I've been to see the packing-line builder, who fits out cells for firms boxing wrapped food. They need a delta picking robot: an overhead machine with three arms that picks packs off a belt, turns them and puts them in trays. We would make 150 a year and sell through dealers, who also service them.

What they asked for:
- Payload 3 kg with gripper. Working circle 1600 mm. At least 150 mm of lift over the inner 1250 mm, and 400 mm in the middle.
- 100 standard cycles a minute with light packs (25 mm up, 305 across, 25 down, and back), near the middle. The pack turns up to half a turn on the way.
- Repeatability 0.5 mm.
- It sits on three frame pads, each with one M16 bolt, evenly spaced on a 925 mm circle. Above the pads there is 200 mm of headroom, and up there nothing may reach outside a 1100 mm circle.
- Mass under 130 kg, for their hoist.
- Grippers have the ISO 9409-1-40-4-M6 pattern.
- IP54. No fan blowing dust about, and nothing dripping on the packs.
- If power fails, the arms must not drop. Someone standing at the tool must be able to free a trapped hand. Their cabinet holds the drives and gives 230 V, with a standing 24 V.
- Collisions with cartons will happen. A dealer should change a forearm on site in ten minutes.

Money: works cost about 12,000 dollars without the cabinet, or the dealers have no margin.

Our side: we are a small aluminium foundry and machine shop. We have no horizontal boring mill, and the tooling budget covers small moulds, not large dies.

# The design

**What the brief comes down to**

One way of the cycle takes 0.3 s. At steady acceleration, 305 mm needs 4 × 0.305 / 0.3² = 14 m/s², before the lifts and rounded corners. I plan for up to 10 g in the inner circle, so every moving gram counts. The rim sets the geometry, the headroom sets the place of the fourth drive, and the cost aim rules out special drives.

**1. Drives stay in the base**

A gantry needs a 1.6 m cross-beam. At 3 kg/m that is 4.8 kg moving with a 3 kg load. Three arms on fixed motors, each holding the platform by a pair of parallel rods, keep it level and leave only light links moving.

**2. Link lengths from the rim**

- Rods are 920 mm. With the platform 800 mm to one side of an arm they lean asin(800/920) = 60°. Rods of 850 would lean 70°.
- The elbow balls are 400 mm from the shoulder axis, which lies 228 from the centre. With the platform at the far rim, 730 below the shoulders, the opposite arm stands at -103°. At -111° two pairs of rods can fall parallel, and nothing holds the platform sideways. An arm of 350 would need -110° with that limit at -114°, which halves the margin. The range ends at -103°, with buffers 2° further.

**3. Shoulder drives: one bought set, three times**

A 1 kW servo gives 3.18 N·m. Through 30:1 at 95% that is 90 N·m rated, and about 270 at three times rated current; the reducer takes 300. Speed is 3000/30 = 100 rpm, or 600°/s. Direct-drive motors would avoid backlash, but not at this cost. Each motor has a spring-applied brake.

The reducer's own bearings carry the arm from one side. The worst tilt comes from rods that lean 60° sideways: two at 560 N push along the shoulder axis, 400 mm out, with 2 × 560 × sin 60° × 0.4 = 388 N·m. The rest of their force, 97 mm from the bearings' middle, adds up to 54. The supplier must confirm that.

**4. Turning the tool from above**

A motor on the platform would add 1.9 kg with its reducer, and a cable that flexes at every pick. I turn the tool through a telescopic shaft with a universal joint at each end.

- Standing on the top plate, reducer and motor (182 mm) would end 227 mm above the pads. A column sunk into the base brings the whole cover down to 153.
- The shaft works between 734 and 1213 mm. The middle of the working space needs 740 to 1200.
- A 200 W servo with 10:1 gives about 6 N·m rated, 18 peak and 1800°/s. The joints carry 22 N·m; the ball spline is rated at 21 for life and 39 static, so short peaks of 22 are within it.
- At the top of the rim the joints lean atan(800/710) = 48° of their 50. Peak torque would become 18/cos 48° = 27 N·m. Beyond acos(18/22) = 35° the controller therefore holds axis 4 to its rated 6, which becomes 9 at the rim. Joints carry less when steeply bent, so their maker must confirm 22 at 35° and 9 at 48°.

**5. Forearms that part instead of breaking**

With closed ball joints a collision could break a rod. Here open cups sit on 16 mm balls, and at each end a spring between the two rods pulls them on. With 16 coils of 2.2 wire its rate is about 10 N/mm; stretched 11 mm, it pulls 112 N. A hard knock throws the cups off, and a dealer hooks them back.

I estimate 560 N as the most that any rod takes, with axis 4 at its rated torque and acceleration capped at 10 g inside a 900 mm circle and down to 850, 4 g inside 1130, 2 g on 1400 and 1.5 g at the rim.

- Ball stud: 560 × 9 / 21.2 mm³ = 238 MPa in its 6 mm neck, against 600 MPa yield. The slim neck gives the cup its swing. Tightening to 16 N·m clamps the collar with about 16 / (0.2 × 0.008) = 10 kN, which is 354 MPa in the 6 mm waist behind it. That holds the collar down against 560 × 37.5 = 21 N·m with little to spare, so it is to be tested. These sums leave out fatigue under reversing load, the neck's 1 mm fillet, the twist of tightening and the scatter in preload, which must be worked out before release.
- Rod, carbon 16/13: with a modulus of 100 GPa it buckles at π² × 100,000 × 1815 / 920² = 2.1 kN.
- Upper arm, carbon 68/63: two rods at 560 N on 400 mm give 448,000 / 8126 = 55 MPa. An aluminium tube of that size weighs 0.2 kg more.

**6. A closed casting without a fan**

The base is one A356 sand casting with walls mostly 8 mm thick: a cone, three lobes for the shoulder drives and a keel for the column. A welded steel base would cost hoist mass, and a die for a piece this size is out of budget. Losses leave through the skin.

The top plate, 45 high overall with a 7 mm ribbed deck, carries the ears for the M16 bolts. Foam gaskets, 3 mm thick in 2 mm rebates, lie inside the screws. Two lip seals in series close each shoulder. The shaft's end plug has a sump for spent grease.

**7. Leads, and freeing a hand**

All leads run inside the base and the motor's hood; two sockets on top feed the motors. None crosses a moving joint. A plugged 32 mm port is left for the gripper's own hose. A button under the base's floor releases the three brakes from the standing 24 V. The idle drives in the cabinet must short the motor windings, so that the arms sink slowly.

**Making 150 a year**

- Base, top plate, shrouds, motor covers and arm hubs: sand cast with draft, all but the top plate round cores, then machined. Each side of the base repeats the same cuts.
- Elbow caps and platform: milled. Column, sleeve, cups, studs and shafts: turned.
- Cup liners and rollers: small acetal moulds, worthwhile at 1800 and 3600 a year.
- Flat plates: laser cut. Round covers: spun. Gaskets: die cut.
- Bought: servos, reducers, bearings, seals, carbon tubes, universal joints, ball spline, sockets.

**Building and servicing it**

1. Fit the release button, then each reducer and seal carrier from the arm side. Adapter and motor follow from the other side.
2. Lower in the column with its shaft and bearings, and fit the earth lead. Add the reducer, tighten the coupling's upper screw through a hole in the column, and add the motor.
3. Fit the other leads, then top plate, hood, connector plate, covers and shrouds.
4. Bond the arms in a jig, so that ball axis and shoulder axis are parallel. Bolt them on.
5. Hang the telescopic shaft, pin on the platform, set the cups on their balls and hook in the springs.
6. Zero the arms with a 6 mm key in the notches of hub and lobe, and the tool with a 4 mm key.

**Check against the brief**

- Payload 3 kg: to be tested. In the worst pose I expect peak torque to give about 8 g, below the 10 g ceiling, so the controller's ceiling must come down there.
- Circle 1600 mm: to be tested. The links reach it, but the rods lean 60° there, and the clearance at the lower ball joints must be checked on the first machine. There is only 30 mm of height at the rim, 700 to 730 below the shoulders. Above, the leaning shaft passes the lobes by only a few millimetres; below, the arm's range ends it. It suits flat packs only; the packing-line builder has to be asked whether that is enough.
- Lift: met, 170 mm (150 asked) out to a 1400 circle and 460 (400 asked) in the middle.
- 100 cycles a minute: to be tested. I estimate 46 N·m rms at 120 a minute with a light pack. With 3 kg it is up to 85 of the rated 90, a thin margin.
- Half a turn: met for range, ±360°. Doing it within the move is to be tested with real packs.
- Repeatability 0.5 mm: to be tested. Each arcminute of reducer backlash is 0.12 mm at the elbow. The reducer's specification has no backlash limit yet; one must be worked out and agreed with the supplier.
- Pads: met, three 18 mm holes evenly spaced on 2 × √(462² + 20²) = 925 mm. Headroom: met for the robot, 153 mm of 200; the customer's plugs and leads must fit in the 149 above the connector plate. Circle: met, about 990 mm of 1100 over the ears; the arms swing out below the pads.
- Mass: estimated at 120 kg, about 1 of it leads, to be weighed.
- Gripper: met. The tool spindle has the hole pattern and the standard's 25 H7 centring recess, 7 deep, so it takes standard grippers as they come. With a 25 mm spigot there, 5 high, each gripper would need a matching recess or a spacer ring.
- IP54, drips and heat without a fan: to be tested.
- Power failure: brakes on all three arms; holding and release to be tested. Freeing a hand at the tool: missed. The release works only while the standing 24 V is live, so that supply needs a battery behind it in the cabinet, for three brakes at 0.8 A, or 2.4 A. The button is up to 1190 + 131 = 1321 mm above the platform, too far for many people with one hand caught there, so foot pedals must release the brakes too, one wherever someone can stand at the tool. The tool then sinks, and the free hand must lift it off the caught one; whether one hand can is to be tested. How long the battery must last, where the pedals stand and how they are wired has to be worked out with the packing-line builder. The model that follows has no battery, no pedals and not the guard asked for below, and it can't be released until all three are settled.
- Forearm change: to be timed.
- Cost: not costed; parts and hours must be priced against the 12,000 dollars before release. Bought standard drives, three like sides, sand patterns and small moulds serve it.

Two more points stay open. The buffers stop a jog or a sinking arm, not a full-speed crash. That can throw the platform and its 3 kg off the balls, so the robot may run only inside a closed guard whose gates take the torque off the drives and set the brakes; the strength of its panels has to be worked out. And without a horizontal mill, the reducer seats are bored with a very long tool extension on a vertical one, which will cost time and care. A trial casting must first show that the seats come out true.

design.py (build123d, millimetres) builds the pieces and their assembly, and ends with product, the parts list, where each made piece names the folder of its shop programs. Its other words: bodies: what moves as one, the first standing still; joins: how the copies of a body hold; joints: a tree, each at 0 in the pose drawn; stops: copies that meet at the end of a range; loops: pins that close a linkage; couples: gears, screws, belts and cables; springs: their two ends; cables: drawn only; order: each copy with the way it comes from, and how far; show: about six seconds of the product at work; stands: false if it is held, hung or bolted down; mounted: what a wall, door or bench holds; yearly: how many are made in a year; spec: the ratings, loads, sizes and flows of such a product; drives: what moves each axis; tools: tool points with their payload. Part 1 of 4:

FILE: design.py
"""Four-axis delta picking robot, 3 kg: three arms in a lobed base, and a telescopic shaft that turns the tool."""
import functools
from math import acos, atan2, cos, degrees, hypot, radians, sin, tan

from build123d import *


# ---- Linkage. Heights in the base count from the shoulder axes; an arm lies along x, its drive along y.
SHOULDER_Z = 767  # above the tool flange's face, as it hangs
SHOULDER_R = 228
BASE_TURN = -30
SIDE_ANGLES = (0, 240, 120)  # axes 1, 2 and 3
ARM_L, ARM_DROP = 398, 39  # the elbow balls lie along the tube and below it
ARM_UP, ARM_DOWN = 45, -103  # the buffers stop an arm 5 degrees before two pairs of rods can fall parallel
# The platform works 700 to 730 below the shoulders on the 1600 circle, down to 900 on 1400, to 1000 on 1130, and 730 to 1190 in the middle.
# With 3 kg the controller allows 10 g within 900 and down to 850, 4 g within 1130, 2 g on 1400 and 1.5 g at the rim; with axis 4 at its rated torque, no rod then takes over 560 N.
RIM, RIM_HIGH, RIM_LOW = 800, -700, -730
ROD_L, ROD_GAP = 920, 120
PLATFORM_R = 51
PLATFORM_AT = (312, -227, -740)
UPPER_CROSS_Z, LOWER_CROSS_Z = 54, 44  # above the shoulders, above the platform's balls
ARM_RATIO, TOOL_RATIO = 30, 10

# ---- Threads and fits
PITCH = {3: 0.5, 4: 0.7, 5: 0.8, 6: 1, 8: 1.25, 15: 1, 20: 2.5, 32: 1.5}
TAP_DRILL = {3: 2.5, 4: 3.3, 5: 4.2, 6: 5, 8: 6.8, 20: 17.5, 32: 30.5}
CLEAR = {3: 3.4, 4: 4.5, 5: 5.5, 6: 6.6, 8: 9, 16: 18}
COUNTERBORE = {5: 10, 6: 11, 8: 15}
RUN_OUT = 2.5  # pitches of drilled hole under a blind thread
LEAD = 0.5  # lead-in chamfers
PLAY = 0.04  # of a spigot in its bore
GLUE_GAP = 0.2  # on the diameter
PRESS = 0.02  # a pressed pin's hole is reamed so much under size
BEARING_PRESS = 0.01  # M7, for an outer ring in aluminium
GASKET_T, GASKET_SEAT = 3, 2  # the foam is squeezed by a third, in a rebate inside the screws
GASKET_IN, GASKET_OUT, GASKET_ROOM = 0.5, 6.5, 7  # its edges and the rebate's, from the opening that it seals

# ---- Base
WALL, DRAFT = 8, 1
BASE_TOP, FLOOR_Z, KEEL_Z = 338, 131, 82
CONE_TOP_R, CONE_FLOOR_R = 396, 273
CONE_SLOPE = (CONE_TOP_R - CONE_FLOOR_R) / (BASE_TOP - FLOOR_Z)
CAST_STOCK, PLATE_STOCK = 3, 2
KEEL_R, KEEL_CORNER = 122, 32  # to the sides of the three-cornered keel
BLEND, EDGE_R, CORE_R = 8, 4, 4
LOBE_R, LOBE_FLARE, LOBE_BLEND, LOBE_EDGE = 110, 1.7, 6, 14
LOBE_FRONT, LOBE_BACK = 51, 207  # the hub's side and the motor's side, as cast
COVER_FACE, COVER_FACE_TOP = 202, 116
COVER_RIM, MOTOR_WAY_R = 14, 90
HUB_WAY_D = 160
SEAT_Y, BULKHEAD_Y, SEAT_D, BOSS_R = 92, 106, 120, 89
FLANGE_T, OPENING_R = 16, 350  # the base's top flange
PLATE_SCREW_R, PLATE_SCREW_TURN, PLATE_BOSSES, PLATE_DOWEL_D = 368, 15, 12, 8  # ten screws and two dowels
COLUMN_SEAT_Z, COLUMN_BORE, COLUMN_PAD_D, COLUMN_SCREW_R = 100, 60, 116, 47
EARTH_AT, EARTH_PAD_D = (-78, 0), 20
BUTTON_AT, BUTTON_D = (168, -117), 12  # the brakes' release button, under the floor, up to 1321 mm above the platform: too far for many people with one hand caught there, so pedals are needed too
BUTTON_SEAT_D, BUTTON_GRIP = 28, 6
PORT_AT, PORT_D, PORT_PLUG_D, PORT_PLUG_T = (205, -100), 32, 38, 4  # the way out for a gripper's hose and lead, plugged
# An arm lies level when a 6 mm key enters the notches of its hub and its lobe; the encoder is zeroed there.
ZERO_W, ZERO_HUB_R, ZERO_LOBE_R, ZERO_FLOOR = 6, 75, 86, 56
# Service boxes: x runs out through the grey plate, y across it.
BOX_ANGLE, BOX_FRONT, BOX_SIDE, BOX_FLANK = 60, 400, 18, 312
BOX_FACE, BOX_SEAT, BOX_FRONT_WALL, BOX_SIDE_WALL = 398, 16.5, 15, 12
SERVICE_W, SERVICE_H, SERVICE_T = 150, 196, 4
SERVICE_AT = (-57, 233)
SERVICE_HOLES = [(x, y) for x in (-65, 65) for y in (-87, 0, 87)]
SERVICE_WINDOW = (104, 150, 12)
SIDE_T, SIDE_LOW, SIDE_SLANT, SIDE_GAP = 2, 136, 16, 2
SIDE_HOLES = [(338, 149), (380, 149), (380, 216), (380, 262)]
SIDE_PORT, SIDE_PORT_D = (354, 182), 32  # spare cable entry

# ---- Top plate
PLATE_T, PLATE_R, DECK_T = 45, 408, 7
PLATE_TOP = BASE_TOP + PLATE_T
EAR_ANGLE, EAR_R, EAR_FLANK = 30, 493, 293
EYE_AT, EYE_TURN = (458, 39), 30
MOUNT_AT = (462, -20)  # M16 into the cell's frame
CHANNEL_R, CHANNEL_LIPS, CHANNEL_ANGLE, CHANNEL_END_R = 398, (4, 6), 39.5, 25  # the rim between the ears is hollowed, between a lower and an upper lip
RIM_R, RIB_T, PAD_T, MOTOR_HOLE_D = 386, 8, 16, 140
FEED_RIB_W = 20  # each bracket's pad is fed, as it freezes, through a low rib from a boss midway between the ears
DOWEL_DEPTH, DOWEL_SEAT, DOWEL_SLOT = 12, PLATE_DOWEL_D + 0.03, 11  # one dowel enters a hole, the other a radial slot
PANEL_ANGLE, PANEL_R = 90, 235  # connector plate
PANEL_W, PANEL_L, PANEL_T = 146, 280, 6
PANEL_WINDOW = (104, 238, 10)
PANEL_HOLES = [(x, y) for x in (-66, 66) for y in (-126, 0, 126)]
SOCKET_Y, SOCKET_CUT, SOCKET_HOLES = (-92, -20), (66, 36), (83, 32)  # size 10B bulkhead housings, 57 wide over their levers
HOLDER_AT, HOLDER_D = (0, 33), 20  # cell holder
RAIL_W, RAIL_L, RAIL_T, RAIL_SCREW_X, TIE_D, LEAD_PITCH, LEAD_ROW = 98, 26, 2, 44, 4, 16, 8
BOARD_AT, BOARD_W, BOARD_L, BOARD_T, BOARD_HOLES, STANDOFF_D, STANDOFF_L = (0, 86), 96, 60, 1.6, (86, 50), 4.2, 25
BOARD_PLUGS = {"supply": (-26, -20), "button": (-4, -20), "backup": (26, -20), "cell": (26, -2), "brake 1": (-26, 20), "brake 2": (0, 20), "brake 3": (26, 20)}

# ---- Shrouds: x runs out through the middle of one.
SHROUD_ANGLE, SHROUD_R, SHROUD_H, SHROUD_Z, SHROUD_CHORD = -30, 462, 128, 373, 326
SHROUD_WALL, SHROUD_LIP_R = 4.5, 412
POCKET_Y, POCKET_W, POCKET_H, POCKET_FLOOR = 172, 26, 96, 387
POCKET_SCREW_Z = (355, 400)
BRACKET_T, BRACKET_W, BRACKET_BEND = 5, 24, 7.5
BRACKET_HEEL, BRACKET_BACK, BRACKET_H, BRACKET_LOW = 250, 293, 43, 342
BRACKET_FRONT = POCKET_FLOOR - 5
BRACKET_SCREW_X = (259, 274)

# ---- Top cover
POST_R, POST_ANGLE, POST_H, POST_FOOT_D, POST_TIP_D = 144, 45, 55, 17, 11
HAT_T, HAT_H, HAT_BRIM_R, HAT_FOOT_R, HAT_CROWN_R, HAT_BEND = 3, 48, 155, 128, 105, 5
HAT_HOLE_D = 120
LID_D, LID_T, LID_SCREW_R = 184, 2, 84
HOOD_T, HOOD_H, HOOD_BRIM_R, HOOD_FOOT_R, HOOD_CROWN_R, HOOD_BEND, HOOD_SCREW_R = 2, 92, 94, 66, 64, 4, 86

# ---- Motor covers: z runs along the drive, y points down.
COVER_T, COVER_TOP, COVER_END, COVER_WALL = 8, 111, 341, 4.5
DOME_R, DOME_DRAFT, DOME_NOSE, DOME_FULLNESS = 93, 6.5, 50, 4
COVER_SCREW_R, COVER_SCREW_UP = 102, 91
COVER_HOLES = [(COVER_SCREW_R * cos(radians(a)), COVER_SCREW_R * sin(radians(a))) for a in range(0, 181, 45)] + [(s * COVER_SCREW_R, -COVER_SCREW_UP) for s in (-1, 1)]

# ---- Shoulder drive
OUTPUT_Z, OUTPUT_D, OUTPUT_PILOT_D, OUTPUT_SCREW_R = 60, 80, 40, 31.5  # ISO 9409-1-63
REDUCER_FLANGE_Z, REDUCER_FLANGE_D, REDUCER_PILOT_D, REDUCER_END = 82, 145, 110, 150
REDUCER_SCREW_R, REDUCER_SCREW_TURN = 67.5, 10
ADAPTER_D, ADAPTER_T, ADAPTER_SPIGOT_D, ADAPTER_BORE, ADAPTER_SCREW_R, ADAPTER_GRIP = 134, 16, 60, 40, 39, 6
CARRIER_D, CARRIER_SCREW_Z = 148, 72.5
SEAL_D, SEAL_W, O_RING_CORD, O_RING_SEAT, O_RING_ROOM = 100, 7, 2, 1.5, 2.8
HALF_RANGE, TRACK_MIDDLE = (ARM_UP - ARM_DOWN) / 2, -(ARM_UP + ARM_DOWN) / 2
TRACK_R, TRACK_W, TRACK_DEPTH, TRACK_ANGLE = 66, 20, 7, HALF_RANGE + 6.5
STOP_R, STOP_D, BUFFER_ANGLE, BUFFER_D, BUFFER_L, BUFFER_SEAT = 65, 16, HALF_RANGE + 15.5, 14, 15, 13.5  # they meet 2 degrees beyond each end of the range
MOTOR_Z = REDUCER_END + ADAPTER_T
# Servos: frame, flange, stator length, pilot, bolt circle, screw, shaft, shaft length
ARM_SERVO = dict(frame=100, flange=10, length=104, pilot=95, circle=115, screw=8, shaft=19, reach=40)
TOOL_SERVO = dict(frame=60, flange=7, length=74, pilot=50, circle=70, screw=5, shaft=14, reach=30)
BRAKE_D, BRAKE_L, ENCODER_L = 90, 32, 28

# ---- Upper arm: x runs along the tube, z along the drive.
HUB_D, HUB_END, HUB_FLANGE_D, HUB_FLANGE_Z, HUB_FLANGE_T = 90, -38, 156, 50, 8
HUB_BORE, HUB_FLOOR, HUB_SPIGOT_L, HUB_CORE_D = 78, 46, 5, 60
# The spigot centres the hub and a diamond pin clocks it. The pin is pressed into the bare hub, over an anvil in its bore, and slips into the reducer's H7 hole.
HUB_DOWEL_D, HUB_DOWEL_L, HUB_DOWEL_HEAD, HUB_DOWEL_PLAY, HUB_DOWEL_LAND, HUB_DOWEL_FLANK = 6, 16, 7, 0.02, 1.8, 30
SOCKET_D, SOCKET_L, SOCKET_ROOT, TUBE_START = 75, 90, 86, 52
JACK_R, JACK_ANGLE = 68, 54
HUB_CAP_T = 2
SKIRT_L, SKIRT_WALL, SKIRT_GAP, SKIRT_CUT, BEAD_Z, BEAD, BEAD_GROOVE = 8.5, 1.2, 90, 8, 5.5, 0.4, (79.2, 4)
TUBE_D, TUBE_WALL = 68, 2.5
ELBOW_D, ELBOW_L, ELBOW_START, LUG_W, LUG_L, LUG_DROP, LUG_BLEND = 76, 34, 373, 45, 22, 48, 12
LUG_ROUND = 10  # lets cups and spring swing 60 degrees, to the rim of the working circle
ELBOW_LAP, ELBOW_POCKET_D, ELBOW_FLOOR = 20, 56, 4
# Hub, tube and cap are bonded in a jig that holds the studs' axis parallel to the hub's; a pin on top of each socket clocks the tube.
TUBE_PIN_D, TUBE_PIN_L, HUB_PIN_X, ELBOW_PIN_Z = 4, 8, 78, 7

# ---- Ball joints and forearms
BALL_D, NECK_D, NECK_L, NECK_BLEND, COLLAR_D, COLLAR_L, COLLAR_FLATS = 16, 6, 9, 1, 14, 6, 12
STUD_L = (ROD_GAP - LUG_W) / 2
STUD_THREAD, STUD_HOLE, RELIEF_D, RELIEF_L, RELIEF_R, SPOT_FACE_D = 19, 21, 6, 7, 1, 15
ROD_D, ROD_BORE = 16, 13
CUP_D, SHANK_D, CUP_L, CUP_TAPER, CUP_LIP, CUP_FLAT_L = 23, 21, 57, (14, 26), 0.5, 24
ROD_START, LINER_D, LINER_STEM_D, STAKE_D, STAKE_Z = 41, 20, 3, 4.4, 11.3
PIN_Z, PIN_D, PIN_L = 36, 5, 36
BUSH_D, BUSH_FLANGE_D, BUSH_FLANGE_T, BUSH_L = 8, 13, 1.5, 7
WIRE_D, STIRRUP_L, STIRRUP_BEND, EYE_WRAP = 3, 28, 4.5, 290
BUSH_Z = SHANK_D / 2 + 0.3
EYE_R, EYE_Z = (BUSH_D + WIRE_D) / 2, BUSH_Z + BUSH_FLANGE_T + WIRE_D / 2
SPRING_D, SPRING_WIRE, SPRING_COILS, SPRING_FREE = 13, 2.2, 16, 57
SPRING_L = round(ROD_GAP - 2 * hypot(STIRRUP_L, EYE_R) + WIRE_D + SPRING_WIRE, 1)  # between the middles of the hooks' wires, which bear behind the stirrups

COLUMN_D, COLUMN_FOOT_D, COLUMN_FOOT_T, COLUMN_HEAD_D, COLUMN_HEAD_T, COLUMN_TOP = 60, 108, 10, 80, 12, 285
JOURNAL_D, COLUMN_BEARING, COLUMN_BEARING_Z, COLUMN_SEAL_D, COLUMN_SEAL_Z = 15, (15, 32, 9), 104, 35, 86
SEAL_TRACK_D, SEAL_LEAD_D, SEAL_LEAD_L = 14.95, 12.4, 3.5  # h11, which the bearings pass freely, and the 20 degree lead-in of DIN 3760
SHAFT_D, COUPLING_D, COUPLING_Z, COUPLING_L, KEY_W, KEY_L = 20, 30, 227, 50, 5, 20
SHAFT_END_D, SHAFT_END_L = 14, 24
COUPLING_SCREW_Z, ACCESS_D = (12, 38), 8  # a set screw on each shaft; the upper one is reached through the column
TOOL_REDUCER_L, TOOL_REDUCER_FLANGE = 80, 8

# ---- Telescopic shaft: z runs along it from the middle of a cross.
YOKE_D, YOKE_L, YOKE_BORE, YOKE_GAP, YOKE_THROAT, EAR_W = 25, 28, 12, 16, 15, 12  # universal joints of DIN 808, 12 x 25 x 56
CROSS_W, TRUNNION_D, NEEDLE_CUP_D, NEEDLE_CUP_L = 11, 5, 9, 4
STUB_D, STUB_L, LOCK_PIN_D, LOCK_PIN_Z = YOKE_BORE - 0.02, 12.5, 4, 22  # each pin is pressed through hub and stub
SHAFT_TUBE_D, SHAFT_TUBE_BORE = 30, 27
PLUG_L, PLUG_LAP = 27, 16  # lap
SLEEVE_D, SLEEVE_L, SLEEVE_TOP, SLEEVE_TAPER, NIPPLE_DOWN = 35, 119, 637, 8, 43.5
SPLINE_D, SPLINE_GROOVE_D = 13, 2
NUT_D, NUT_L, NUT_DOWN, NUT_KEY, NUT_RING = 24, 36, 4, (3, 15), (25.2, 1.3)  # the ball spline's nut with its key, and the groove of DIN 472
SLEEVE_LAP, LEDGE_BORE, LEDGE_T = 54, 16, 7
CUSHION_D, CUSHION_BORE, CUSHION_L, CUSHION_SEAT, CUSHION_ROOT, CUSHION_TRAVEL = 22, 14, 20, 21.6, 3, 8
ROD_END, STOP_L, STOP_SEAT_D, STOP_WASHER, STOP_THREAD = 655, 12, 10, (18, 6.4, 1.6), 16
PLUG_BORE, VENT_D, SUMP_D, SUMP_L = 24, 4, 12, 38

# ---- Platform and tool flange
PLATFORM_T, PLATFORM_REACH, PLATFORM_BOSS_D, PLATFORM_TOP, PLATFORM_BLEND = 14, 60, 50, 11, 12
PLATFORM_CHAMFER = 4  # clears the cups at their full swing
PLATFORM_BEARING, PLATFORM_LIP_D, LIGHT_HOLE_R, LIGHT_HOLE_D = (15, 35, 15.9), 30, 35, 16
RETAINER_T, RETAINER_SCREW_R = 2, 21.2
LOCK_NUT_D, LOCK_NUT_T, SPINDLE_SHOULDER_D, SPINDLE_RELIEF = 25, 5, 20, (13.5, 1.5)
# ISO 9409-1-40-4-M6: a tool centres in the 25 H7 recess, or on the 50 h8 rim.
TOOL_D, TOOL_TOP, TOOL_FACE, TOOL_RECESS_D, TOOL_FLOOR = 50, -8, -27, 25, -20
TOOL_SCREW_R, TOOL_HOLE_DEPTH, TOOL_DOWEL_D = 20, 10, 6
# Axis 4 is zeroed with a 4 mm key in the notches of flange and platform.
TOOL_ZERO_W, TOOL_ZERO_R, TOOL_ZERO_ANGLE, TOOL_ZERO_DEPTH = 4, 23.5, 180, 5
SHAFT_TURN = 90

UP = (Align.CENTER, Align.CENTER, Align.MIN)
DOWN = (Align.CENTER, Align.CENTER, Align.MAX)
DRIVE = Pos(SHOULDER_R, 0, 0) * Rot(-90, 0, 0)
SERVICE = Rot(0, 0, BOX_ANGLE) * Location(Plane((BOX_FACE, *SERVICE_AT), x_dir=(0, 1, 0), z_dir=(1, 0, 0)))
SIDE = Rot(0, 0, BOX_ANGLE) * Location(Plane((0, BOX_SEAT, 0), x_dir=(-1, 0, 0), z_dir=(0, 1, 0)))
PANEL = Rot(0, 0, PANEL_ANGLE) * Pos(PANEL_R, 0, PLATE_TOP)


def polar(radius, angle):
    return radius * cos(radians(angle)), radius * sin(radians(angle))


def ring(radius, count, start=0):
    return [polar(radius, start + 360 * k / count) for k in range(count)]


def arc_about(radius, middle, half):
    """An arc round the origin, so many degrees to each side of an angle."""
    return Edge.make_three_point_arc(*(polar(radius, middle + s * half) for s in (-1, 0, 1)))


def grid(width, length):
    return [(x * width / 2, y * length / 2) for x in (-1, 1) for y in (-1, 1)]


def spun(point, angle):
    """A point of the plan, turned about the middle."""
    return tuple(Vector(*point).rotate(Axis.Z, angle))[:2]


def chamfered(points):
    """An outline of (r, z); a third number chamfers that corner."""
    out = []
    for before, point, after in zip(points[-1:] + points, points, points[1:] + points[:1]):
        here = Vector(*point[:2])
        legs = [here + (Vector(*other[:2]) - here).normalized() * point[2] for other in (before, after)] if len(point) > 2 else [here]
        out += [(round(p.X, 4), round(p.Y, 4)) for p in legs]
    return out


def half_section(points):
    """The sketch that a turned piece is revolved from."""
    return Face(Wire.make_polygon([(r, 0, z) for r, z in chamfered(points)]))


@functools.cache
def tapped(size, depth):
    """A blind thread down from z = 0, with the drilled hole under it."""
    with BuildPart() as hole:
        Cylinder(size / 2, depth, align=DOWN)
        Cylinder(TAP_DRILL[size] / 2, depth + RUN_OUT * PITCH[size], align=DOWN)
    return hole.part


def notch(width, floor, mouth):
    """A milled notch along x, round about its floor's radius and open at its mouth's."""
    with BuildSketch() as slot:
        SlotCenterPoint(((floor + mouth) / 2, 0), (floor, 0), width)
    return slot.sketch


def in_order(edges):
    return sorted(edges, key=lambda e: [round(v, 1) for v in e.center()])


PLATE_DOWELS = ring(PLATE_SCREW_R, 2, PLATE_SCREW_TURN)
PLATE_HOLES = [at for k, at in enumerate(ring(PLATE_SCREW_R, PLATE_BOSSES, PLATE_SCREW_TURN)) if k % (PLATE_BOSSES // 2)]
REDUCER_HOLES = ring(REDUCER_SCREW_R, 8, REDUCER_SCREW_TURN)
COLUMN_HOLES = ring(COLUMN_SCREW_R, 4, 45)
POST_HOLES = ring(POST_R, 4, POST_ANGLE)
LID_HOLES = ring(LID_SCREW_R, 4, POST_ANGLE)
HOOD_HOLES = ring(HOOD_SCREW_R, 6)
EYE_HOLES, MOUNT_HOLES = ([spun(at, EAR_ANGLE + a) for a in SIDE_ANGLES] for at in (EYE_AT, MOUNT_AT))
BRACKET_HOLES = [spun((x, s * POCKET_Y), SHROUD_ANGLE + a) for a in SIDE_ANGLES for s in (-1, 1) for x in BRACKET_SCREW_X]
PANEL_SCREWS = [spun((PANEL_R + x, y), PANEL_ANGLE) for x, y in PANEL_HOLES]
HUB_DOWEL, *HUB_HOLES = ring(OUTPUT_SCREW_R, 8)
JACK_HOLES = ring(JACK_R, 3, JACK_ANGLE)
BUFFER_HOLES = [polar(STOP_R, TRACK_MIDDLE + s * BUFFER_ANGLE) for s in (-1, 1)]
TRACK_ENDS = [TRACK_MIDDLE + s * TRACK_ANGLE for s in (-1, 1)]
ADAPTER_HOLES = ring(ADAPTER_SCREW_R, 4, REDUCER_SCREW_TURN)
ARM_MOTOR_HOLES = ring(ARM_SERVO["circle"] / 2, 4, 45)
TOOL_MOTOR_HOLES, TOOL_REDUCER_HOLES = (ring(TOOL_SERVO["circle"] / 2, 4, a) for a in (45, 0))
SOCKET_SCREWS = [(x, y + at) for at in SOCKET_Y for x, y in grid(*SOCKET_HOLES)]
RAIL_Y, RAIL_HOLES, LEAD_X = sum(SOCKET_Y) / 2, ring(RAIL_SCREW_X, 2), [LEAD_PITCH * (k - 1.5) for k in range(4)]
STANDOFFS = [(x + BOARD_AT[0], y + BOARD_AT[1]) for x, y in grid(*BOARD_HOLES)] + [(x, y + RAIL_Y) for x, y in RAIL_HOLES]
SIDE_SCREWS = [(-x, z) for x, z in SIDE_HOLES]
RETAINER_HOLES = ring(RETAINER_SCREW_R, 3, 60)
TOOL_HOLES = ring(TOOL_SCREW_R, 4, 45)
# Depths of the blind threads
COVER_THREAD, SERVICE_THREAD, SIDE_THREAD, COLUMN_THREAD, PLATE_THREAD, POST_THREAD, RETAINER_THREAD = 9.5, 9.5, 8, 12, 19, 12, 8
HOOD_THREAD, PANEL_THREAD = 9.5, 11.5
PLATE_GRIP, POST_GRIP = 36, 10


# ---------------------------------------------------------------- base and covers

def cone_r(z):
    return CONE_FLOOR_R + CONE_SLOPE * (z - FLOOR_Z)


def u_outline(radius, top, corner):
    """A lobe seen along its drive: round below, square on top (y points down)."""
    with BuildSketch() as outline:
        Circle(radius)
        with Locations((0, -top / 2)):
            Rectangle(2 * radius, top)
        fillet(outline.vertices().group_by(Axis.Y)[0], corner)
    return outline.sketch


def motor_way(out=0):
    """The sizes of a lobe's opening for its motor, grown by so much."""
    return MOTOR_WAY_R + out, MOTOR_WAY_R + 1 + out, 20 + out


def service_way(out=0):
    """The sizes of a service box's window, grown by so much."""
    width, high, corner = SERVICE_WINDOW
    return width + 2 * out, high + 2 * out, corner + out


def lobe(top, wall=0):
    """A pillar with its lobe or, with a wall, the room in it."""
    r, c, s = LOBE_R - wall, cos(radians(LOBE_FLARE)), sin(radians(LOBE_FLARE))
    with BuildPart() as pillar:
        with BuildSketch(Plane.XZ):
            with BuildLine():
                left, right = ((SHOULDER_R + way * r * c, -r * s) for way in (-1, 1))
                ThreePointArc(left, (SHOULDER_R, -r), right)
                Polyline(right, (SHOULDER_R + (r + top * s) / c, top), (SHOULDER_R - (r + top * s) / c, top), left)
            make_face()
        extrude(amount=-2 * LOBE_BACK)
        lean = 0 if wall else tan(radians(DRAFT))
        split(bisect_by=Plane((0, LOBE_FRONT + wall, 0), z_dir=(0, 1, lean)))
        split(bisect_by=Plane((0, LOBE_BACK - wall, 0), z_dir=(0, -1, lean)))
        if wall:
            fillet(pillar.edges().filter_by(lambda e: abs(e.center().Y - (LOBE_FRONT + LOBE_BACK) / 2) > 1 or e.center().Z > top - 1), CORE_R)
        else:
            for end, radius in ((0, LOBE_EDGE), (-1, LOBE_BLEND)):
                fillet(pillar.faces().sort_by(Axis.Y)[end].edges().filter_by(lambda e: e.center().Z < top - 1), radius)
    return pillar.part


def box_plan(front, side, flank):
    """A service box from above; its flank runs back into the pillar."""
    back, far = 200, (front - flank * cos(radians(BOX_ANGLE))) / sin(radians(BOX_ANGLE))
    return Face(Wire.make_polygon([(back, LOBE_R), (flank, LOBE_R), (flank, far), spun((front, side), BOX_ANGLE), spun((back, side), BOX_ANGLE)]))


def keel(wall=0):
    with BuildPart() as block:
        with BuildSketch(Plane.XY.offset(KEEL_Z + wall)) as plan:
            RegularPolygon(KEEL_R - wall, 3, major_radius=False, rotation=60)
            fillet(plan.vertices(), KEEL_CORNER - wall)
        extrude(amount=FLOOR_Z - KEEL_Z + WALL)
        draft(block.faces().sort_by(Axis.Z)[1:-1], Plane.XY.offset(KEEL_Z + wall), -1.5 * DRAFT)
        fillet(block.faces().sort_by(Axis.Z)[0].edges(), CORE_R if wall else EDGE_R + 1)
    return block.part


@functools.cache
def base_skin():
    """The outside of the base as it is cast: a cone with three service boxes, a keel and three lobes."""
    top = BASE_TOP + CAST_STOCK
    with BuildPart() as box:
        extrude(Pos(0, 0, FLOOR_Z) * box_plan(BOX_FRONT, BOX_SIDE, BOX_FLANK), amount=top - FLOOR_Z, dir=(0, 0, 1))
        draft(box.faces().sort_by(Axis.Z)[1:-1], Plane.XY.offset(FLOOR_Z), -DRAFT)
        upright = lambda: box.edges().filter_by_position(Axis.Z, FLOOR_Z + 1, top - 1)
        fillet(upright().sort_by(Axis.Y)[-2:], LOBE_BLEND)
        fillet(upright().filter_by_position(Axis.Y, 0, LOBE_R).sort_by(Axis.X)[-1], 15)
    with BuildPart() as skin:
        with Locations((0, 0, FLOOR_Z)):
            Cone(CONE_FLOOR_R, cone_r(top), top - FLOOR_Z, align=UP, rotation=(0, 0, 25))
        with PolarLocations(0, 3):
            add(box.part)
        fillet(in_order(skin.edges(Select.NEW).filter_by_position(Axis.Z, FLOOR_Z + 1, top - 1)), BLEND)
        fillet(in_order(skin.faces().sort_by(Axis.Z)[0].edges()), EDGE_R)
        add(keel())
        fillet(in_order(skin.edges(Select.NEW)), BLEND)
        with PolarLocations(0, 3):
            add(lobe(top))
        fillet(in_order(skin.edges(Select.NEW).filter_by_position(Axis.Z, 0, top - 1)), LOBE_BLEND)
    return skin.part


@functools.cache
def base_room():
    """The hollow of the base with its cored openings"""
    low, high, thick = FLOOR_Z + WALL, BASE_TOP - FLANGE_T, WALL * hypot(1, CONE_SLOPE)
    with BuildPart() as pillar:
        add(lobe(high, WALL))
        boss = [(0, LOBE_FRONT), (BOSS_R + WALL, LOBE_FRONT), (BOSS_R, LOBE_FRONT + 2 * WALL), (BOSS_R, BULKHEAD_Y, 2), (0, BULKHEAD_Y)]
        revolve(DRIVE * Rot(0, 0, 90) * half_section(boss), Axis((SHOULDER_R, 0, 0), (0, 1, 0)), mode=Mode.SUBTRACT)
        with Locations(DRIVE * Pos(0, 0, LOBE_FRONT)):
            with PolarLocations(BOSS_R + 5, 3, 0, 270):
                Box(LOBE_R - BOSS_R + 10, RIB_T, SEAT_Y - LOBE_FRONT, align=UP, mode=Mode.SUBTRACT)
        extrude(DRIVE * Pos(0, 0, COVER_FACE - COVER_RIM) * u_outline(LOBE_R + WALL, low, BLEND), amount=2 * COVER_RIM, mode=Mode.SUBTRACT)
        extrude(DRIVE * Pos(0, 0, COVER_FACE - COVER_RIM - 1) * u_outline(*motor_way()), amount=2 * COVER_RIM)
    with BuildPart() as box:
        extrude(Pos(0, 0, low) * box_plan(BOX_FACE - BOX_FRONT_WALL, BOX_SEAT - BOX_SIDE_WALL, BOX_FLANK - WALL), amount=high - low)
        fillet(box.edges(), CORE_R)
        with BuildSketch(SERVICE * Pos(0, 0, -BOX_FRONT_WALL - 1)):
            RectangleRounded(*SERVICE_WINDOW)
        extrude(amount=2 * BOX_FRONT_WALL)
    with BuildPart() as room:
        with Locations((0, 0, low)):
            Cone(cone_r(low) - thick, cone_r(high) - thick, high - low, align=UP, rotation=(0, 0, 25))
        chamfer(room.edges().filter_by(GeomType.CIRCLE), CORE_R)
        with Locations((0, 0, high - 1)):
            Cylinder(OPENING_R, 2 * FLANGE_T, align=UP)
        add(keel(WALL))
        with Locations((0, 0, KEEL_Z)):
            Cylinder(COLUMN_PAD_D / 2, COLUMN_SEAT_Z - KEEL_Z, align=UP, mode=Mode.SUBTRACT)
            with Locations(EARTH_AT):
                Cylinder(EARTH_PAD_D / 2, COLUMN_SEAT_Z - KEEL_Z, align=UP, mode=Mode.SUBTRACT)
        with PolarLocations(0, 3):
            add(pillar.part)
            add(box.part)
    return room.part


def side_corners(gap=0):
    """The side plate's corners or, with a gap, its seat's, which runs out at the front and below."""
    front, low, slant = BOX_FACE - SIDE_GAP + 12 * gap, SIDE_LOW - 5 * gap, SIDE_SLANT - gap
    return [(-front, low), (-cone_r(low) - slant, low), (-front, FLOOR_Z + (front - slant - CONE_FLOOR_R) / CONE_SLOPE)]


SEAT_BORE = [(0, LOBE_FRONT - 10), (HUB_WAY_D / 2, LOBE_FRONT - 10), (HUB_WAY_D / 2, SEAT_Y), (SEAT_D / 2, SEAT_Y, LEAD), (SEAT_D / 2, BULKHEAD_Y + 1), (0, BULKHEAD_Y + 1)]


def side_cuts():
    """What the mill takes out of one side of the base: faces, seats and threads."""
    with BuildPart() as cut:
        # reducer seat
        revolve(DRIVE * half_section(SEAT_BORE), Axis((SHOULDER_R, 0, 0), (0, 1, 0)))
        with Locations(*(DRIVE * Pos(x, y, SEAT_Y) for x, y in REDUCER_HOLES)):
            Cylinder(5 / 2, BULKHEAD_Y - SEAT_Y + 1, align=UP)
        # the arm's zero notch
        extrude(DRIVE * Pos(0, 0, ZERO_FLOOR) * Rot(0, 0, 180) * notch(ZERO_W, ZERO_LOBE_R, ZERO_HUB_R), amount=-2 * WALL)
        # face of the motor cover
        with Locations((SHOULDER_R, COVER_FACE, COVER_FACE_TOP)):
            Box(2 * LOBE_R + 20, 10, COVER_FACE_TOP + LOBE_R + 10, align=(Align.CENTER, Align.MIN, Align.MAX))
        with Locations(*(DRIVE * Pos(x, y, COVER_FACE) for x, y in COVER_HOLES)):
            add(tapped(5, COVER_THREAD))
        # face of the service plate
        with Locations(SERVICE):
            Box(SERVICE_W + 60, SERVICE_H + 30, 10, align=UP)
            with Locations(*SERVICE_HOLES):
                add(tapped(5, SERVICE_THREAD))
        with BuildSketch(SERVICE):
            RectangleRounded(*service_way(GASKET_ROOM))
        extrude(amount=-GASKET_SEAT)
        # seat of the side plate
        extrude(SIDE * Face(Wire.make_polygon(side_corners(SIDE_GAP))), amount=6, dir=Plane(SIDE).z_dir)
        with Locations(SIDE):
            with Locations(*SIDE_SCREWS):
                add(tapped(4, SIDE_THREAD))
            with Locations((-SIDE_PORT[0], SIDE_PORT[1])):
                Cylinder(SIDE_PORT_D / 2, BOX_SIDE_WALL + 1, align=DOWN)
                Cylinder(SIDE_PORT_D / 2 + GASKET_ROOM, GASKET_SEAT, align=DOWN)
    return cut.part


def top_cuts():
    """The floor's button and port; threads and dowel holes of the top flange, the column's seat and the earth screw"""
    with BuildPart() as cut:
        with Locations(*((x, y, BASE_TOP) for x, y in PLATE_HOLES)):
            add(tapped(8, PLATE_THREAD))
        with Locations(*((x, y, BASE_TOP) for x, y in PLATE_DOWELS)):
            Cylinder((PLATE_DOWEL_D - PRESS) / 2, PLATE_THREAD, align=DOWN)
        with Locations((0, 0, COLUMN_SEAT_Z)):
            Cylinder(COLUMN_BORE / 2, COLUMN_SEAT_Z - KEEL_Z, align=DOWN)
            with Locations(*COLUMN_HOLES, EARTH_AT):
                add(tapped(6, COLUMN_THREAD))
        with Locations((*BUTTON_AT, FLOOR_Z + BUTTON_GRIP)):
            Cylinder(BUTTON_SEAT_D / 2, WALL, align=UP)
            Cylinder(BUTTON_D / 2 + 0.2, WALL, align=DOWN)
        with Locations((*PORT_AT, FLOOR_Z - 1)):
            Cylinder(PORT_D / 2, WALL + 2, align=UP)
    return cut.part


def make_base():
    with BuildPart() as base:
        add(base_skin())
        add(base_room(), mode=Mode.SUBTRACT)
        split(bisect_by=Plane.XY.offset(BASE_TOP), keep=Keep.BOTTOM)
        side = side_cuts()
        add([top_cuts(), *(Rot(0, 0, a) * side for a in SIDE_ANGLES)], mode=Mode.SUBTRACT)
    return base.part


def drafted(plan, low, high, angle):
    """A plan at z = high, narrowing by the angle down to z = low."""
    return Solid.extrude_taper(Pos(0, 0, high) * -plan.face(), (0, 0, low - high), angle)


def plate_plan():
    """A disc with three ears."""
    with BuildSketch() as plan:
        RegularPolygon(EAR_FLANK, 3, major_radius=False, rotation=EAR_ANGLE)
        RegularPolygon(EAR_R, 3, major_radius=False, rotation=EAR_ANGLE + 60, mode=Mode.INTERSECT)
        fillet(plan.vertices(), EDGE_R)
        with Locations(Rot(0, 0, EAR_ANGLE)):
            Circle(PLATE_R)
        fillet(plan.vertices().filter_by(lambda v: abs(hypot(v.X, v.Y) - PLATE_R) < 0.01), 20)
    return plan.sketch


@functools.cache
def plate_casting():
    """The top plate as it is cast, deck down: hollowed between a rim and three ribs, with pads for its threads"""
    deck, low = PLATE_TOP - DECK_T, BASE_TOP - PLATE_STOCK
    with BuildSketch() as bays:
        with Locations(Rot(0, 0, EAR_ANGLE)):
            Circle(RIM_R)
            Circle(MOTOR_HOLE_D / 2 + RIB_T, mode=Mode.SUBTRACT)
            with PolarLocations(RIM_R / 2, 3):
                Rectangle(RIM_R + 2, RIB_T, mode=Mode.SUBTRACT)
        with PolarLocations(RIM_R, PLATE_BOSSES, PLATE_SCREW_TURN):
            SlotCenterToCenter(2 * (RIM_R - PLATE_SCREW_R), 24, mode=Mode.SUBTRACT)
        fillet(bays.vertices().filter_by(lambda v: min(abs(hypot(v.X, v.Y) - r) for r in (RIM_R, MOTOR_HOLE_D / 2 + RIB_T)) < 0.01), BLEND)
    with BuildSketch() as pads:
        with Locations(*POST_HOLES, *PANEL_SCREWS, *HOOD_HOLES):
            Circle(15)
        with Locations(*(Rot(0, 0, SHROUD_ANGLE + a) * Pos(sum(BRACKET_SCREW_X) / 2, s * POCKET_Y) for a in SIDE_ANGLES for s in (-1, 1))):
            SlotOverall(45, 30)
    with BuildSketch() as feed_ribs:
        for s in (-1, 1):
            pad, boss = Vector(BRACKET_SCREW_X[1], s * POCKET_Y), Vector(polar(PLATE_SCREW_R, s * PLATE_SCREW_TURN))
            with PolarLocations(0, 3, SHROUD_ANGLE):
                SlotCenterPoint((pad + boss) / 2, boss, FEED_RIB_W)
    with BuildPart() as bay:
        extrude(Pos(0, 0, low) * bays.faces().sort_by(Axis.Y)[-1], amount=deck - low, dir=(0, 0, 1), taper=2 * DRAFT)
        fillet(bay.faces().sort_by(Axis.Z)[-1].edges(), CORE_R)
    with BuildPart() as plate:
        add(drafted(plate_plan(), low, PLATE_TOP + PLATE_STOCK, DRAFT))
        with PolarLocations(0, 3):
            add(bay.part, mode=Mode.SUBTRACT)
        add([drafted(pad, PLATE_TOP - PAD_T, deck, 30) for pad in pads.faces() + feed_ribs.faces()])
    return plate.part


def panel_way(out=0):
    """The sizes of the deck's window for the connectors, grown by so much."""
    width, length, corner = PANEL_WINDOW
    return width + 2 * out, length + 2 * out, corner + out


CHANNELS = [arc_about(CHANNEL_R + CHANNEL_END_R, EAR_ANGLE + 60 + a, CHANNEL_ANGLE) for a in SIDE_ANGLES]
DOWEL_SLOT_AT = Pos(PLATE_DOWELS[1]) * Rot(0, 0, PLATE_SCREW_TURN)


def make_top_plate():
    """It is bedded on the base, and the posts on it, with flange sealant; the hood and the connector plate shut its two openings."""
    with BuildPart() as plate:
        add(plate_casting())
        split(bisect_by=Plane.XY.offset(PLATE_TOP), keep=Keep.BOTTOM)
        split(bisect_by=Plane.XY.offset(BASE_TOP))
        with Locations((0, 0, PLATE_TOP)):
            Hole(MOTOR_HOLE_D / 2)
            with Locations(*PLATE_HOLES):
                CounterBoreHole(CLEAR[8] / 2, COUNTERBORE[8] / 2, PLATE_T - PLATE_GRIP)
            with Locations(*EYE_HOLES):
                Hole(20 / 2)
            with Locations(*MOUNT_HOLES):
                Hole(CLEAR[16] / 2)
            with Locations(*BRACKET_HOLES):
                Hole(6 / 2)
            for places, depth in ((PANEL_SCREWS, PANEL_THREAD), (HOOD_HOLES, HOOD_THREAD)):
                with Locations(*places):
                    add(tapped(5, depth), mode=Mode.SUBTRACT)
            Hole(MOTOR_HOLE_D / 2 + GASKET_ROOM, GASKET_SEAT)
        with Locations(*(Pos(x, y, PLATE_TOP - PAD_T) * Rot(180, 0, 0) for x, y in POST_HOLES)):
            CounterBoreHole(CLEAR[6] / 2, COUNTERBORE[6] / 2, PAD_T - POST_GRIP)
        with BuildSketch(PANEL):
            RectangleRounded(*PANEL_WINDOW)
        extrude(amount=-PLATE_T, mode=Mode.SUBTRACT)
        with BuildSketch(PANEL):
            RectangleRounded(*panel_way(GASKET_ROOM))
        extrude(amount=-GASKET_SEAT, mode=Mode.SUBTRACT)
        with BuildSketch(Plane.XY.offset(BASE_TOP)):
            with Locations(PLATE_DOWELS[0]):
                Circle(DOWEL_SEAT / 2)
            with Locations(DOWEL_SLOT_AT):
                SlotOverall(DOWEL_SLOT, DOWEL_SEAT)
        extrude(amount=DOWEL_DEPTH, mode=Mode.SUBTRACT)
        with BuildSketch(Plane.XY.offset(BASE_TOP + CHANNEL_LIPS[0])):
            for arc in CHANNELS:
                SlotArc(arc, 2 * CHANNEL_END_R)
        extrude(amount=PLATE_T - sum(CHANNEL_LIPS), mode=Mode.SUBTRACT)
    return plate.part


def bullnose(wall=0):
    """The ring that the shrouds are segments of or, with a wall, the room in it; z = 0 is its middle."""
    nose, spine = SHROUD_H / 2 - wall, SHROUD_R - SHROUD_H / 2
    with BuildPart() as rim:
        with BuildSketch(Plane.XZ):
            with BuildLine():
                ThreePointArc((spine, nose), (spine + nose, 0), (spine, -nose))
                Polyline((spine, -nose), (0, -nose), (0, nose), (spine, nose))
            make_face()
        revolve(axis=Axis.Z, revolution_arc=180)
    return Rot(0, 0, -90) * rim.part


def shroud_pocket(wall=0):
    """A screw pocket or, with a wall, the metal round it."""
    with BuildPart() as pocket:
        with BuildSketch(Plane.YZ.offset(POCKET_FLOOR - (POCKET_FLOOR - BRACKET_FRONT) * bool(wall))):
            RectangleRounded(POCKET_W + 2 * wall, POCKET_H + 2 * wall, 3 + wall)
        extrude(amount=SHROUD_R - BRACKET_FRONT)
        fillet(pocket.faces().sort_by(Axis.X)[0].edges(), 2)
    return pocket.part


@functools.cache
def shroud_room():
    """The hollow behind a shroud's skin, open toward the base"""
    with BuildPart() as room:
        add(bullnose(SHROUD_WALL))
        Cylinder(SHROUD_LIP_R, SHROUD_H / 2 + 1, align=DOWN, rotation=(0, 0, 180))
        with Locations((0, -POCKET_Y), (0, POCKET_Y)):
            add(shroud_pocket(SHROUD_WALL), mode=Mode.SUBTRACT)
        fillet(room.edges(Select.NEW), CORE_R / 2)
    return room.part


def make_shroud():
    with BuildPart() as shroud:
        add(bullnose())
        split(bisect_by=Plane.YZ.offset(SHROUD_CHORD))
        add(shroud_room(), mode=Mode.SUBTRACT)
        with Locations((0, -POCKET_Y), (0, POCKET_Y)):
            add(shroud_pocket(), mode=Mode.SUBTRACT)
            with Locations(*(Pos(POCKET_FLOOR, 0, z - SHROUD_Z) * Rot(0, 90, 0) for z in POCKET_SCREW_Z)):
                Hole(CLEAR[5] / 2, BRACKET_T + 1)
    return shroud.part


def make_shroud_bracket():
    """Stands on the deck at z = 0 and reaches over the rim."""
    t, low = BRACKET_T, BRACKET_LOW - PLATE_TOP
    with BuildPart() as bracket:
        with BuildSketch(Plane.XZ) as side:
            Polygon((BRACKET_HEEL, 0), (BRACKET_BACK + t, 0), (BRACKET_BACK + t, BRACKET_H - t), (BRACKET_FRONT - t, BRACKET_H - t), (BRACKET_FRONT - t, low),
                    (BRACKET_FRONT, low), (BRACKET_FRONT, BRACKET_H), (BRACKET_BACK, BRACKET_H), (BRACKET_BACK, t), (BRACKET_HEEL, t), align=None)
            inside = [(BRACKET_BACK, t), (BRACKET_BACK + t, BRACKET_H - t), (BRACKET_FRONT - t, BRACKET_H - t)]
            outside = [(BRACKET_BACK + t, 0), (BRACKET_BACK, BRACKET_H), (BRACKET_FRONT, BRACKET_H)]
            for corners, radius in ((inside, BRACKET_BEND), (outside, BRACKET_BEND + t)):
                fillet([side.vertices().sort_by_distance((*at, 0))[0] for at in corners], radius)
        extrude(amount=BRACKET_W / 2, both=True)
        with Locations(*((x, 0, t) for x in BRACKET_SCREW_X)):
            Hole(CLEAR[6] / 2, t)
        with Locations(*(Pos(BRACKET_FRONT, 0, z - PLATE_TOP) * Rot(0, 90, 0) for z in POCKET_SCREW_Z)):
            Hole(5 / 2, t)
    return bracket.part


POST = [(0, 0), (POST_FOOT_D / 2, 0, 0.3), (POST_TIP_D / 2, POST_H, 0.3), (0, POST_H)]


def make_cover_post():
    with BuildPart() as post:
        revolve(half_section(POST), Axis.Z)
        with Locations((0, 0, POST_H)):
            add(tapped(5, POST_THREAD), mode=Mode.SUBTRACT)
        with Locations(Rot(180, 0, 0)):
            add(tapped(6, POST_THREAD), mode=Mode.SUBTRACT)
    return post.part


HAT = dict(t=HAT_T, high=HAT_H, hole_r=HAT_HOLE_D / 2, crown_r=HAT_CROWN_R, foot_r=HAT_FOOT_R, brim_r=HAT_BRIM_R, bend=HAT_BEND)
HOOD = dict(t=HOOD_T, high=HOOD_H, hole_r=0, crown_r=HOOD_CROWN_R, foot_r=HOOD_FOOT_R, brim_r=HOOD_BRIM_R, bend=HOOD_BEND)


def hat_line(depth, t, high, hole_r, crown_r, foot_r, brim_r, bend):
    """A spun cover's section, crown at z = 0 and brim upward as it is spun: outside at depth 0, inside at its thickness."""
    slope = atan2(high - t, foot_r - crown_r)
    shift = depth * tan(slope / 2)
    corners = [(hole_r, depth), (crown_r - shift, depth), (foot_r - shift, high - t + depth), (brim_r, high - t + depth)]
    line = Wire.make_polygon(corners, close=False)
    for corner, radius in ((corners[1], bend + t - depth), (corners[2], bend + depth)):
        line = line.fillet_2d(radius, line.vertices().sort_by_distance((*corner, 0))[:1])
    return line


def spun_shell(sizes):
    t, high, hole_r, brim_r = (sizes[key] for key in ("t", "high", "hole_r", "brim_r"))
    with BuildPart() as shell:
        with BuildSketch(Plane.XZ):
            with BuildLine():
                add([hat_line(0, **sizes), hat_line(t, **sizes)])
                Line((hole_r, 0), (hole_r, t))
                Line((brim_r, high - t), (brim_r, high))
            make_face()
        revolve(axis=Axis.Z)
    return shell.part


def make_top_cover():
    """Stands clear of the deck on its posts, over the motor's hood."""
    with BuildPart() as hat:
        add(spun_shell(HAT))
        with Locations(*POST_HOLES):
            Hole(CLEAR[5] / 2)
        with Locations(*LID_HOLES):
            Hole(3 / 2)
    return hat.part


def make_motor_hood():
    """Shuts in the tool motor and its plugs, and seals the deck's opening"""
    with BuildPart() as hood:
        add(spun_shell(HOOD))
        with Locations(*HOOD_HOLES):
            Hole(CLEAR[5] / 2)
    return hood.part


def make_hood_gasket():
    """Lies in the deck's rebate"""
    with BuildPart() as gasket:
        Cylinder(MOTOR_HOLE_D / 2 + GASKET_OUT, GASKET_T, align=UP)
        Hole(MOTOR_HOLE_D / 2 + GASKET_IN)
    return gasket.part


def make_top_lid():
    with BuildPart() as lid:
        Cylinder(LID_D / 2, LID_T, align=UP)
        with Locations(*LID_HOLES):
            Hole(CLEAR[3] / 2)
    return lid.part

def dome(wall=0):
    """The motor cover's dome or, with a wall, the room in it: square-shouldered at the flange, round at the nose."""
    lean, foot = radians(DOME_DRAFT), COVER_FACE + COVER_T
    centre_z = COVER_END - DOME_NOSE
    centre_r = DOME_R - (centre_z - foot) * tan(lean) - DOME_NOSE / cos(lean)
    nose = [(centre_z + (DOME_NOSE - wall) * sin(a), centre_r + (DOME_NOSE - wall) * cos(a)) for a in (lean + (radians(86) - lean) * k / 5 for k in range(6))]
    run = nose[0][0] - (COVER_FACE - CAST_STOCK - 1)
    side = [(nose[0][0] - run * k / 7, nose[0][1] + run * k / 7 * tan(lean)) for k in range(7, 0, -1)]
    sections = []
    for z, r in side + nose:
        full = 2 + (DOME_FULLNESS - 2) * ((COVER_END - z) / (COVER_END - foot)) ** 1.5
        reach = lambda a: r if a <= 180 else r / (abs(cos(radians(a))) ** full + abs(sin(radians(a))) ** full) ** (1 / full)
        points = [(*polar(reach(a % 360), a), z) for a in range(90, 450, 15)]
        sections.append(Wire(Edge.make_spline(points, periodic=True, parameters=list(range(len(points) + 1)))))
    return Solid.make_loft(sections)


@functools.cache
def cover_skin():
    """The outside of a motor cover as it is cast."""
    low = COVER_FACE - CAST_STOCK + 1
    with BuildPart() as cover:
        extrude(Pos(0, 0, low) * u_outline(LOBE_R, COVER_TOP, BLEND), amount=COVER_FACE + COVER_T - low, dir=(0, 0, 1), taper=2 * DRAFT)
        add(dome())
        fillet(cover.edges(Select.NEW).group_by(Axis.Z)[-1], 3)
        split(bisect_by=Plane.XY.offset(low))
    return cover.part


def make_motor_cover():
    with BuildPart() as cover:
        add(cover_skin())
        add(dome(COVER_WALL), mode=Mode.SUBTRACT)
        split(bisect_by=Plane.XY.offset(COVER_FACE))
        extrude(Pos(0, 0, COVER_FACE) * u_outline(*motor_way(GASKET_ROOM)), amount=GASKET_SEAT, dir=(0, 0, 1), mode=Mode.SUBTRACT)
        with Locations(*((x, y, COVER_FACE + COVER_T) for x, y in COVER_HOLES)):
            Hole(CLEAR[5] / 2, COVER_T)
    return cover.part


def make_cover_gasket():
    with BuildPart() as gasket:
        with BuildSketch():
            add(u_outline(*motor_way(GASKET_OUT)))
            add(u_outline(*motor_way(GASKET_IN)), mode=Mode.SUBTRACT)
        extrude(amount=GASKET_T)
    return gasket.part


def make_service_plate():
    with BuildPart() as plate:
        with BuildSketch():
            RectangleRounded(SERVICE_W, SERVICE_H, 3)
            with Locations(*SERVICE_HOLES):
                Circle(CLEAR[5] / 2, mode=Mode.SUBTRACT)
        extrude(amount=SERVICE_T)
    return plate.part


def make_service_gasket():
    with BuildPart() as gasket:
        with BuildSketch():
            RectangleRounded(*service_way(GASKET_OUT))
            RectangleRounded(*service_way(GASKET_IN), mode=Mode.SUBTRACT)
        extrude(amount=GASKET_T)
    return gasket.part


def make_port_gasket():
    """Seals the spare cable entry under the side plate"""
    with BuildPart() as gasket:
        Cylinder(SIDE_PORT_D / 2 + GASKET_OUT, GASKET_T, align=UP)
        Hole(SIDE_PORT_D / 2 + GASKET_IN)
    return gasket.part


def make_side_plate():
    with BuildPart() as plate:
        with BuildSketch() as outline:
            Polygon(*side_corners(), align=None)
            fillet(outline.vertices(), 3)
            with Locations(*SIDE_SCREWS):
                Circle(CLEAR[4] / 2, mode=Mode.SUBTRACT)
        extrude(amount=SIDE_T)
    return plate.part


def make_panel_gasket():
    """Seals the connector plate on the deck"""
    with BuildPart() as gasket:
        with BuildSketch():
            RectangleRounded(*panel_way(GASKET_OUT))
            RectangleRounded(*panel_way(GASKET_IN), mode=Mode.SUBTRACT)
        extrude(amount=GASKET_T)
    return gasket.part


def make_connector_plate():
    """Carries the two sockets, the cell's holder, the board and the cable rail"""
    with BuildPart() as plate:
        with BuildSketch():
            RectangleRounded(PANEL_W, PANEL_L, 6)
            with Locations(*((0, y) for y in SOCKET_Y)):
                RectangleRounded(*SOCKET_CUT, 2, mode=Mode.SUBTRACT)
            for places, diameter in ((PANEL_HOLES, CLEAR[5]), (SOCKET_SCREWS, 4), (STANDOFFS, STANDOFF_D), ([HOLDER_AT], HOLDER_D + 0.4)):
                with Locations(*places):
                    Circle(diameter / 2, mode=Mode.SUBTRACT)
        extrude(amount=PANEL_T)
    return plate.part


def make_cable_rail():
    """Hangs between the sockets; each motor and encoder lead is tied to it through a hole, which relieves its contacts"""
    with BuildPart() as rail:
        with BuildSketch():
            RectangleRounded(RAIL_W, RAIL_L, 3)
            with GridLocations(LEAD_PITCH, RAIL_L - 3 * TIE_D, len(LEAD_X), 2):
                Circle(TIE_D / 2, mode=Mode.SUBTRACT)
            with Locations(*RAIL_HOLES):
                Circle(CLEAR[3] / 2, mode=Mode.SUBTRACT)
        extrude(amount=RAIL_T)
    return rail.part


def make_brake_board():
    """Feeds the three brakes, and guards the encoders' backup cell"""
    with BuildPart() as board:
        with BuildSketch():
            Rectangle(BOARD_W, BOARD_L)
            with GridLocations(*BOARD_HOLES, 2, 2):
                Circle(3.2 / 2, mode=Mode.SUBTRACT)
        extrude(amount=BOARD_T)
    return board.part


# ---------------------------------------------------------------- shoulders and upper arms

ADAPTER = [(ADAPTER_BORE / 2, -3, LEAD), (ADAPTER_SPIGOT_D / 2 - PLAY / 2, -3, LEAD), (ADAPTER_SPIGOT_D / 2 - PLAY / 2, 0), (ADAPTER_D / 2, 0, LEAD), (ADAPTER_D / 2, ADAPTER_T, LEAD),
           (ARM_SERVO["pilot"] / 2, ADAPTER_T, LEAD), (ARM_SERVO["pilot"] / 2, ADAPTER_T - 3.5), (ADAPTER_BORE / 2, ADAPTER_T - 3.5, LEAD)]


def make_motor_adapter():
    """Centres a 100 mm servo (pilot 95, circle 115) on the reducer"""
    with BuildPart() as adapter:
        revolve(half_section(ADAPTER), Axis.Z)
        with Locations(*ARM_MOTOR_HOLES):
            Hole(8 / 2)
        with Locations(*((x, y, ADAPTER_T) for x, y in ADAPTER_HOLES)):
            CounterBoreHole(CLEAR[6] / 2, COUNTERBORE[6] / 2, ADAPTER_T - ADAPTER_GRIP)
    return adapter.part


SEAL_FLOOR = OUTPUT_Z + 1 + 2 * SEAL_W
PILOT_R, PILOT_FLOOR, O_RING_FLOOR = REDUCER_PILOT_D / 2, REDUCER_FLANGE_Z - 4.5, REDUCER_FLANGE_Z - O_RING_SEAT
CARRIER = [(SEAL_D / 2, OUTPUT_Z, 0.8), (CARRIER_D / 2, OUTPUT_Z, LEAD), (CARRIER_D / 2, REDUCER_FLANGE_Z, LEAD), (PILOT_R + O_RING_ROOM, REDUCER_FLANGE_Z), (PILOT_R + O_RING_ROOM, O_RING_FLOOR),
           (PILOT_R, O_RING_FLOOR, 0.3), (PILOT_R, PILOT_FLOOR), (OUTPUT_D / 2 + 4, PILOT_FLOOR), (OUTPUT_D / 2 + 4, SEAL_FLOOR), (SEAL_D / 2, SEAL_FLOOR)]


def make_seal_carrier():
    """Holds two lip seals in series and an O-ring against the reducer. The hub's stop sweeps its track, whose solid ends back the buffers"""
    with BuildPart() as carrier:
        revolve(half_section(CARRIER), Axis.Z)
        with Locations(*(Pos(x, y, OUTPUT_Z) * Rot(180, 0, 0) for x, y in REDUCER_HOLES)):
            CounterBoreHole(CLEAR[5] / 2, COUNTERBORE[5] / 2, CARRIER_SCREW_Z - OUTPUT_Z)
        with Locations(*((x, y, OUTPUT_Z) for x, y in BUFFER_HOLES)):
            Cylinder(BUFFER_SEAT / 2, BUFFER_L, align=UP, mode=Mode.SUBTRACT)
        with BuildSketch(Plane.XY.offset(OUTPUT_Z)):
            SlotArc(arc_about(TRACK_R, TRACK_MIDDLE, TRACK_ANGLE), TRACK_W)
            with Locations(*(Rot(0, 0, a) * Pos(TRACK_R + TRACK_W / 2, 0) for a in TRACK_ENDS)):
                Rectangle(TRACK_W, TRACK_W)
        extrude(amount=TRACK_DEPTH, mode=Mode.SUBTRACT)
    return carrier.part


def make_buffer():
    """A length of polyurethane rod; the hub's flange shuts it in"""
    with BuildPart() as buffer:
        Cylinder(BUFFER_D / 2, BUFFER_L, align=UP)
    return buffer.part


def hub_socket():
    """The tube's socket: an oval root in the barrel, running out round."""
    with BuildPart() as socket:
        with BuildSketch(Plane.YZ):
            Ellipse(SOCKET_ROOT / 2, SOCKET_D / 2 - 0.5)
        with BuildSketch(Plane.YZ.offset(SOCKET_L)):
            Circle(SOCKET_D / 2)
        loft()
    return socket.part


HUB_BACK = HUB_FLANGE_Z + HUB_FLANGE_T
HUB_RIDGE = HUB_FLANGE_Z - HUB_FLANGE_D / 2 * tan(radians(1.5 * DRAFT))  # the flange is thickest at the mould's parting
HUB_FLANGE = [(0, HUB_RIDGE), (HUB_FLANGE_D / 2, HUB_RIDGE), (HUB_FLANGE_D / 2, HUB_BACK), (HUB_BORE / 2, HUB_BACK), (HUB_BORE / 2, OUTPUT_Z),
              (OUTPUT_PILOT_D / 2 - PLAY / 2, OUTPUT_Z), (OUTPUT_PILOT_D / 2 - PLAY / 2, OUTPUT_Z + HUB_SPIGOT_L, LEAD), (0, OUTPUT_Z + HUB_SPIGOT_L)]
HUB_PIN, ELBOW_PIN = Pos(HUB_PIN_X, 0, 0) * Rot(90, 0, 0), Pos(0, 0, ELBOW_PIN_Z) * Rot(90, 0, 0)


def hub_body(flange):
    """The barrel with its flange and socket."""
    with BuildPart() as body:
        revolve(Rot(0, 0, 180) * half_section(flange), Axis.Z)
        for side in (-1, 1):
            split(bisect_by=Plane((0, 0, HUB_RIDGE + 0.01), z_dir=(0, side * tan(radians(1.5 * DRAFT)), 1)))
        with BuildSketch(Plane.XZ.rotated((0, 0, 180))) as barrel:
            Polygon((0, HUB_END), (HUB_D / 2, HUB_END), (HUB_D / 2, HUB_FLANGE_Z), (HUB_D / 2 + 2 * BLEND, HUB_FLANGE_Z), (0, HUB_BACK), align=None)
            fillet(barrel.vertices().sort_by_distance((HUB_D / 2, HUB_FLANGE_Z, 0))[0], BLEND)
        revolve(axis=Axis.Z)
        add(hub_socket())
    return body.part
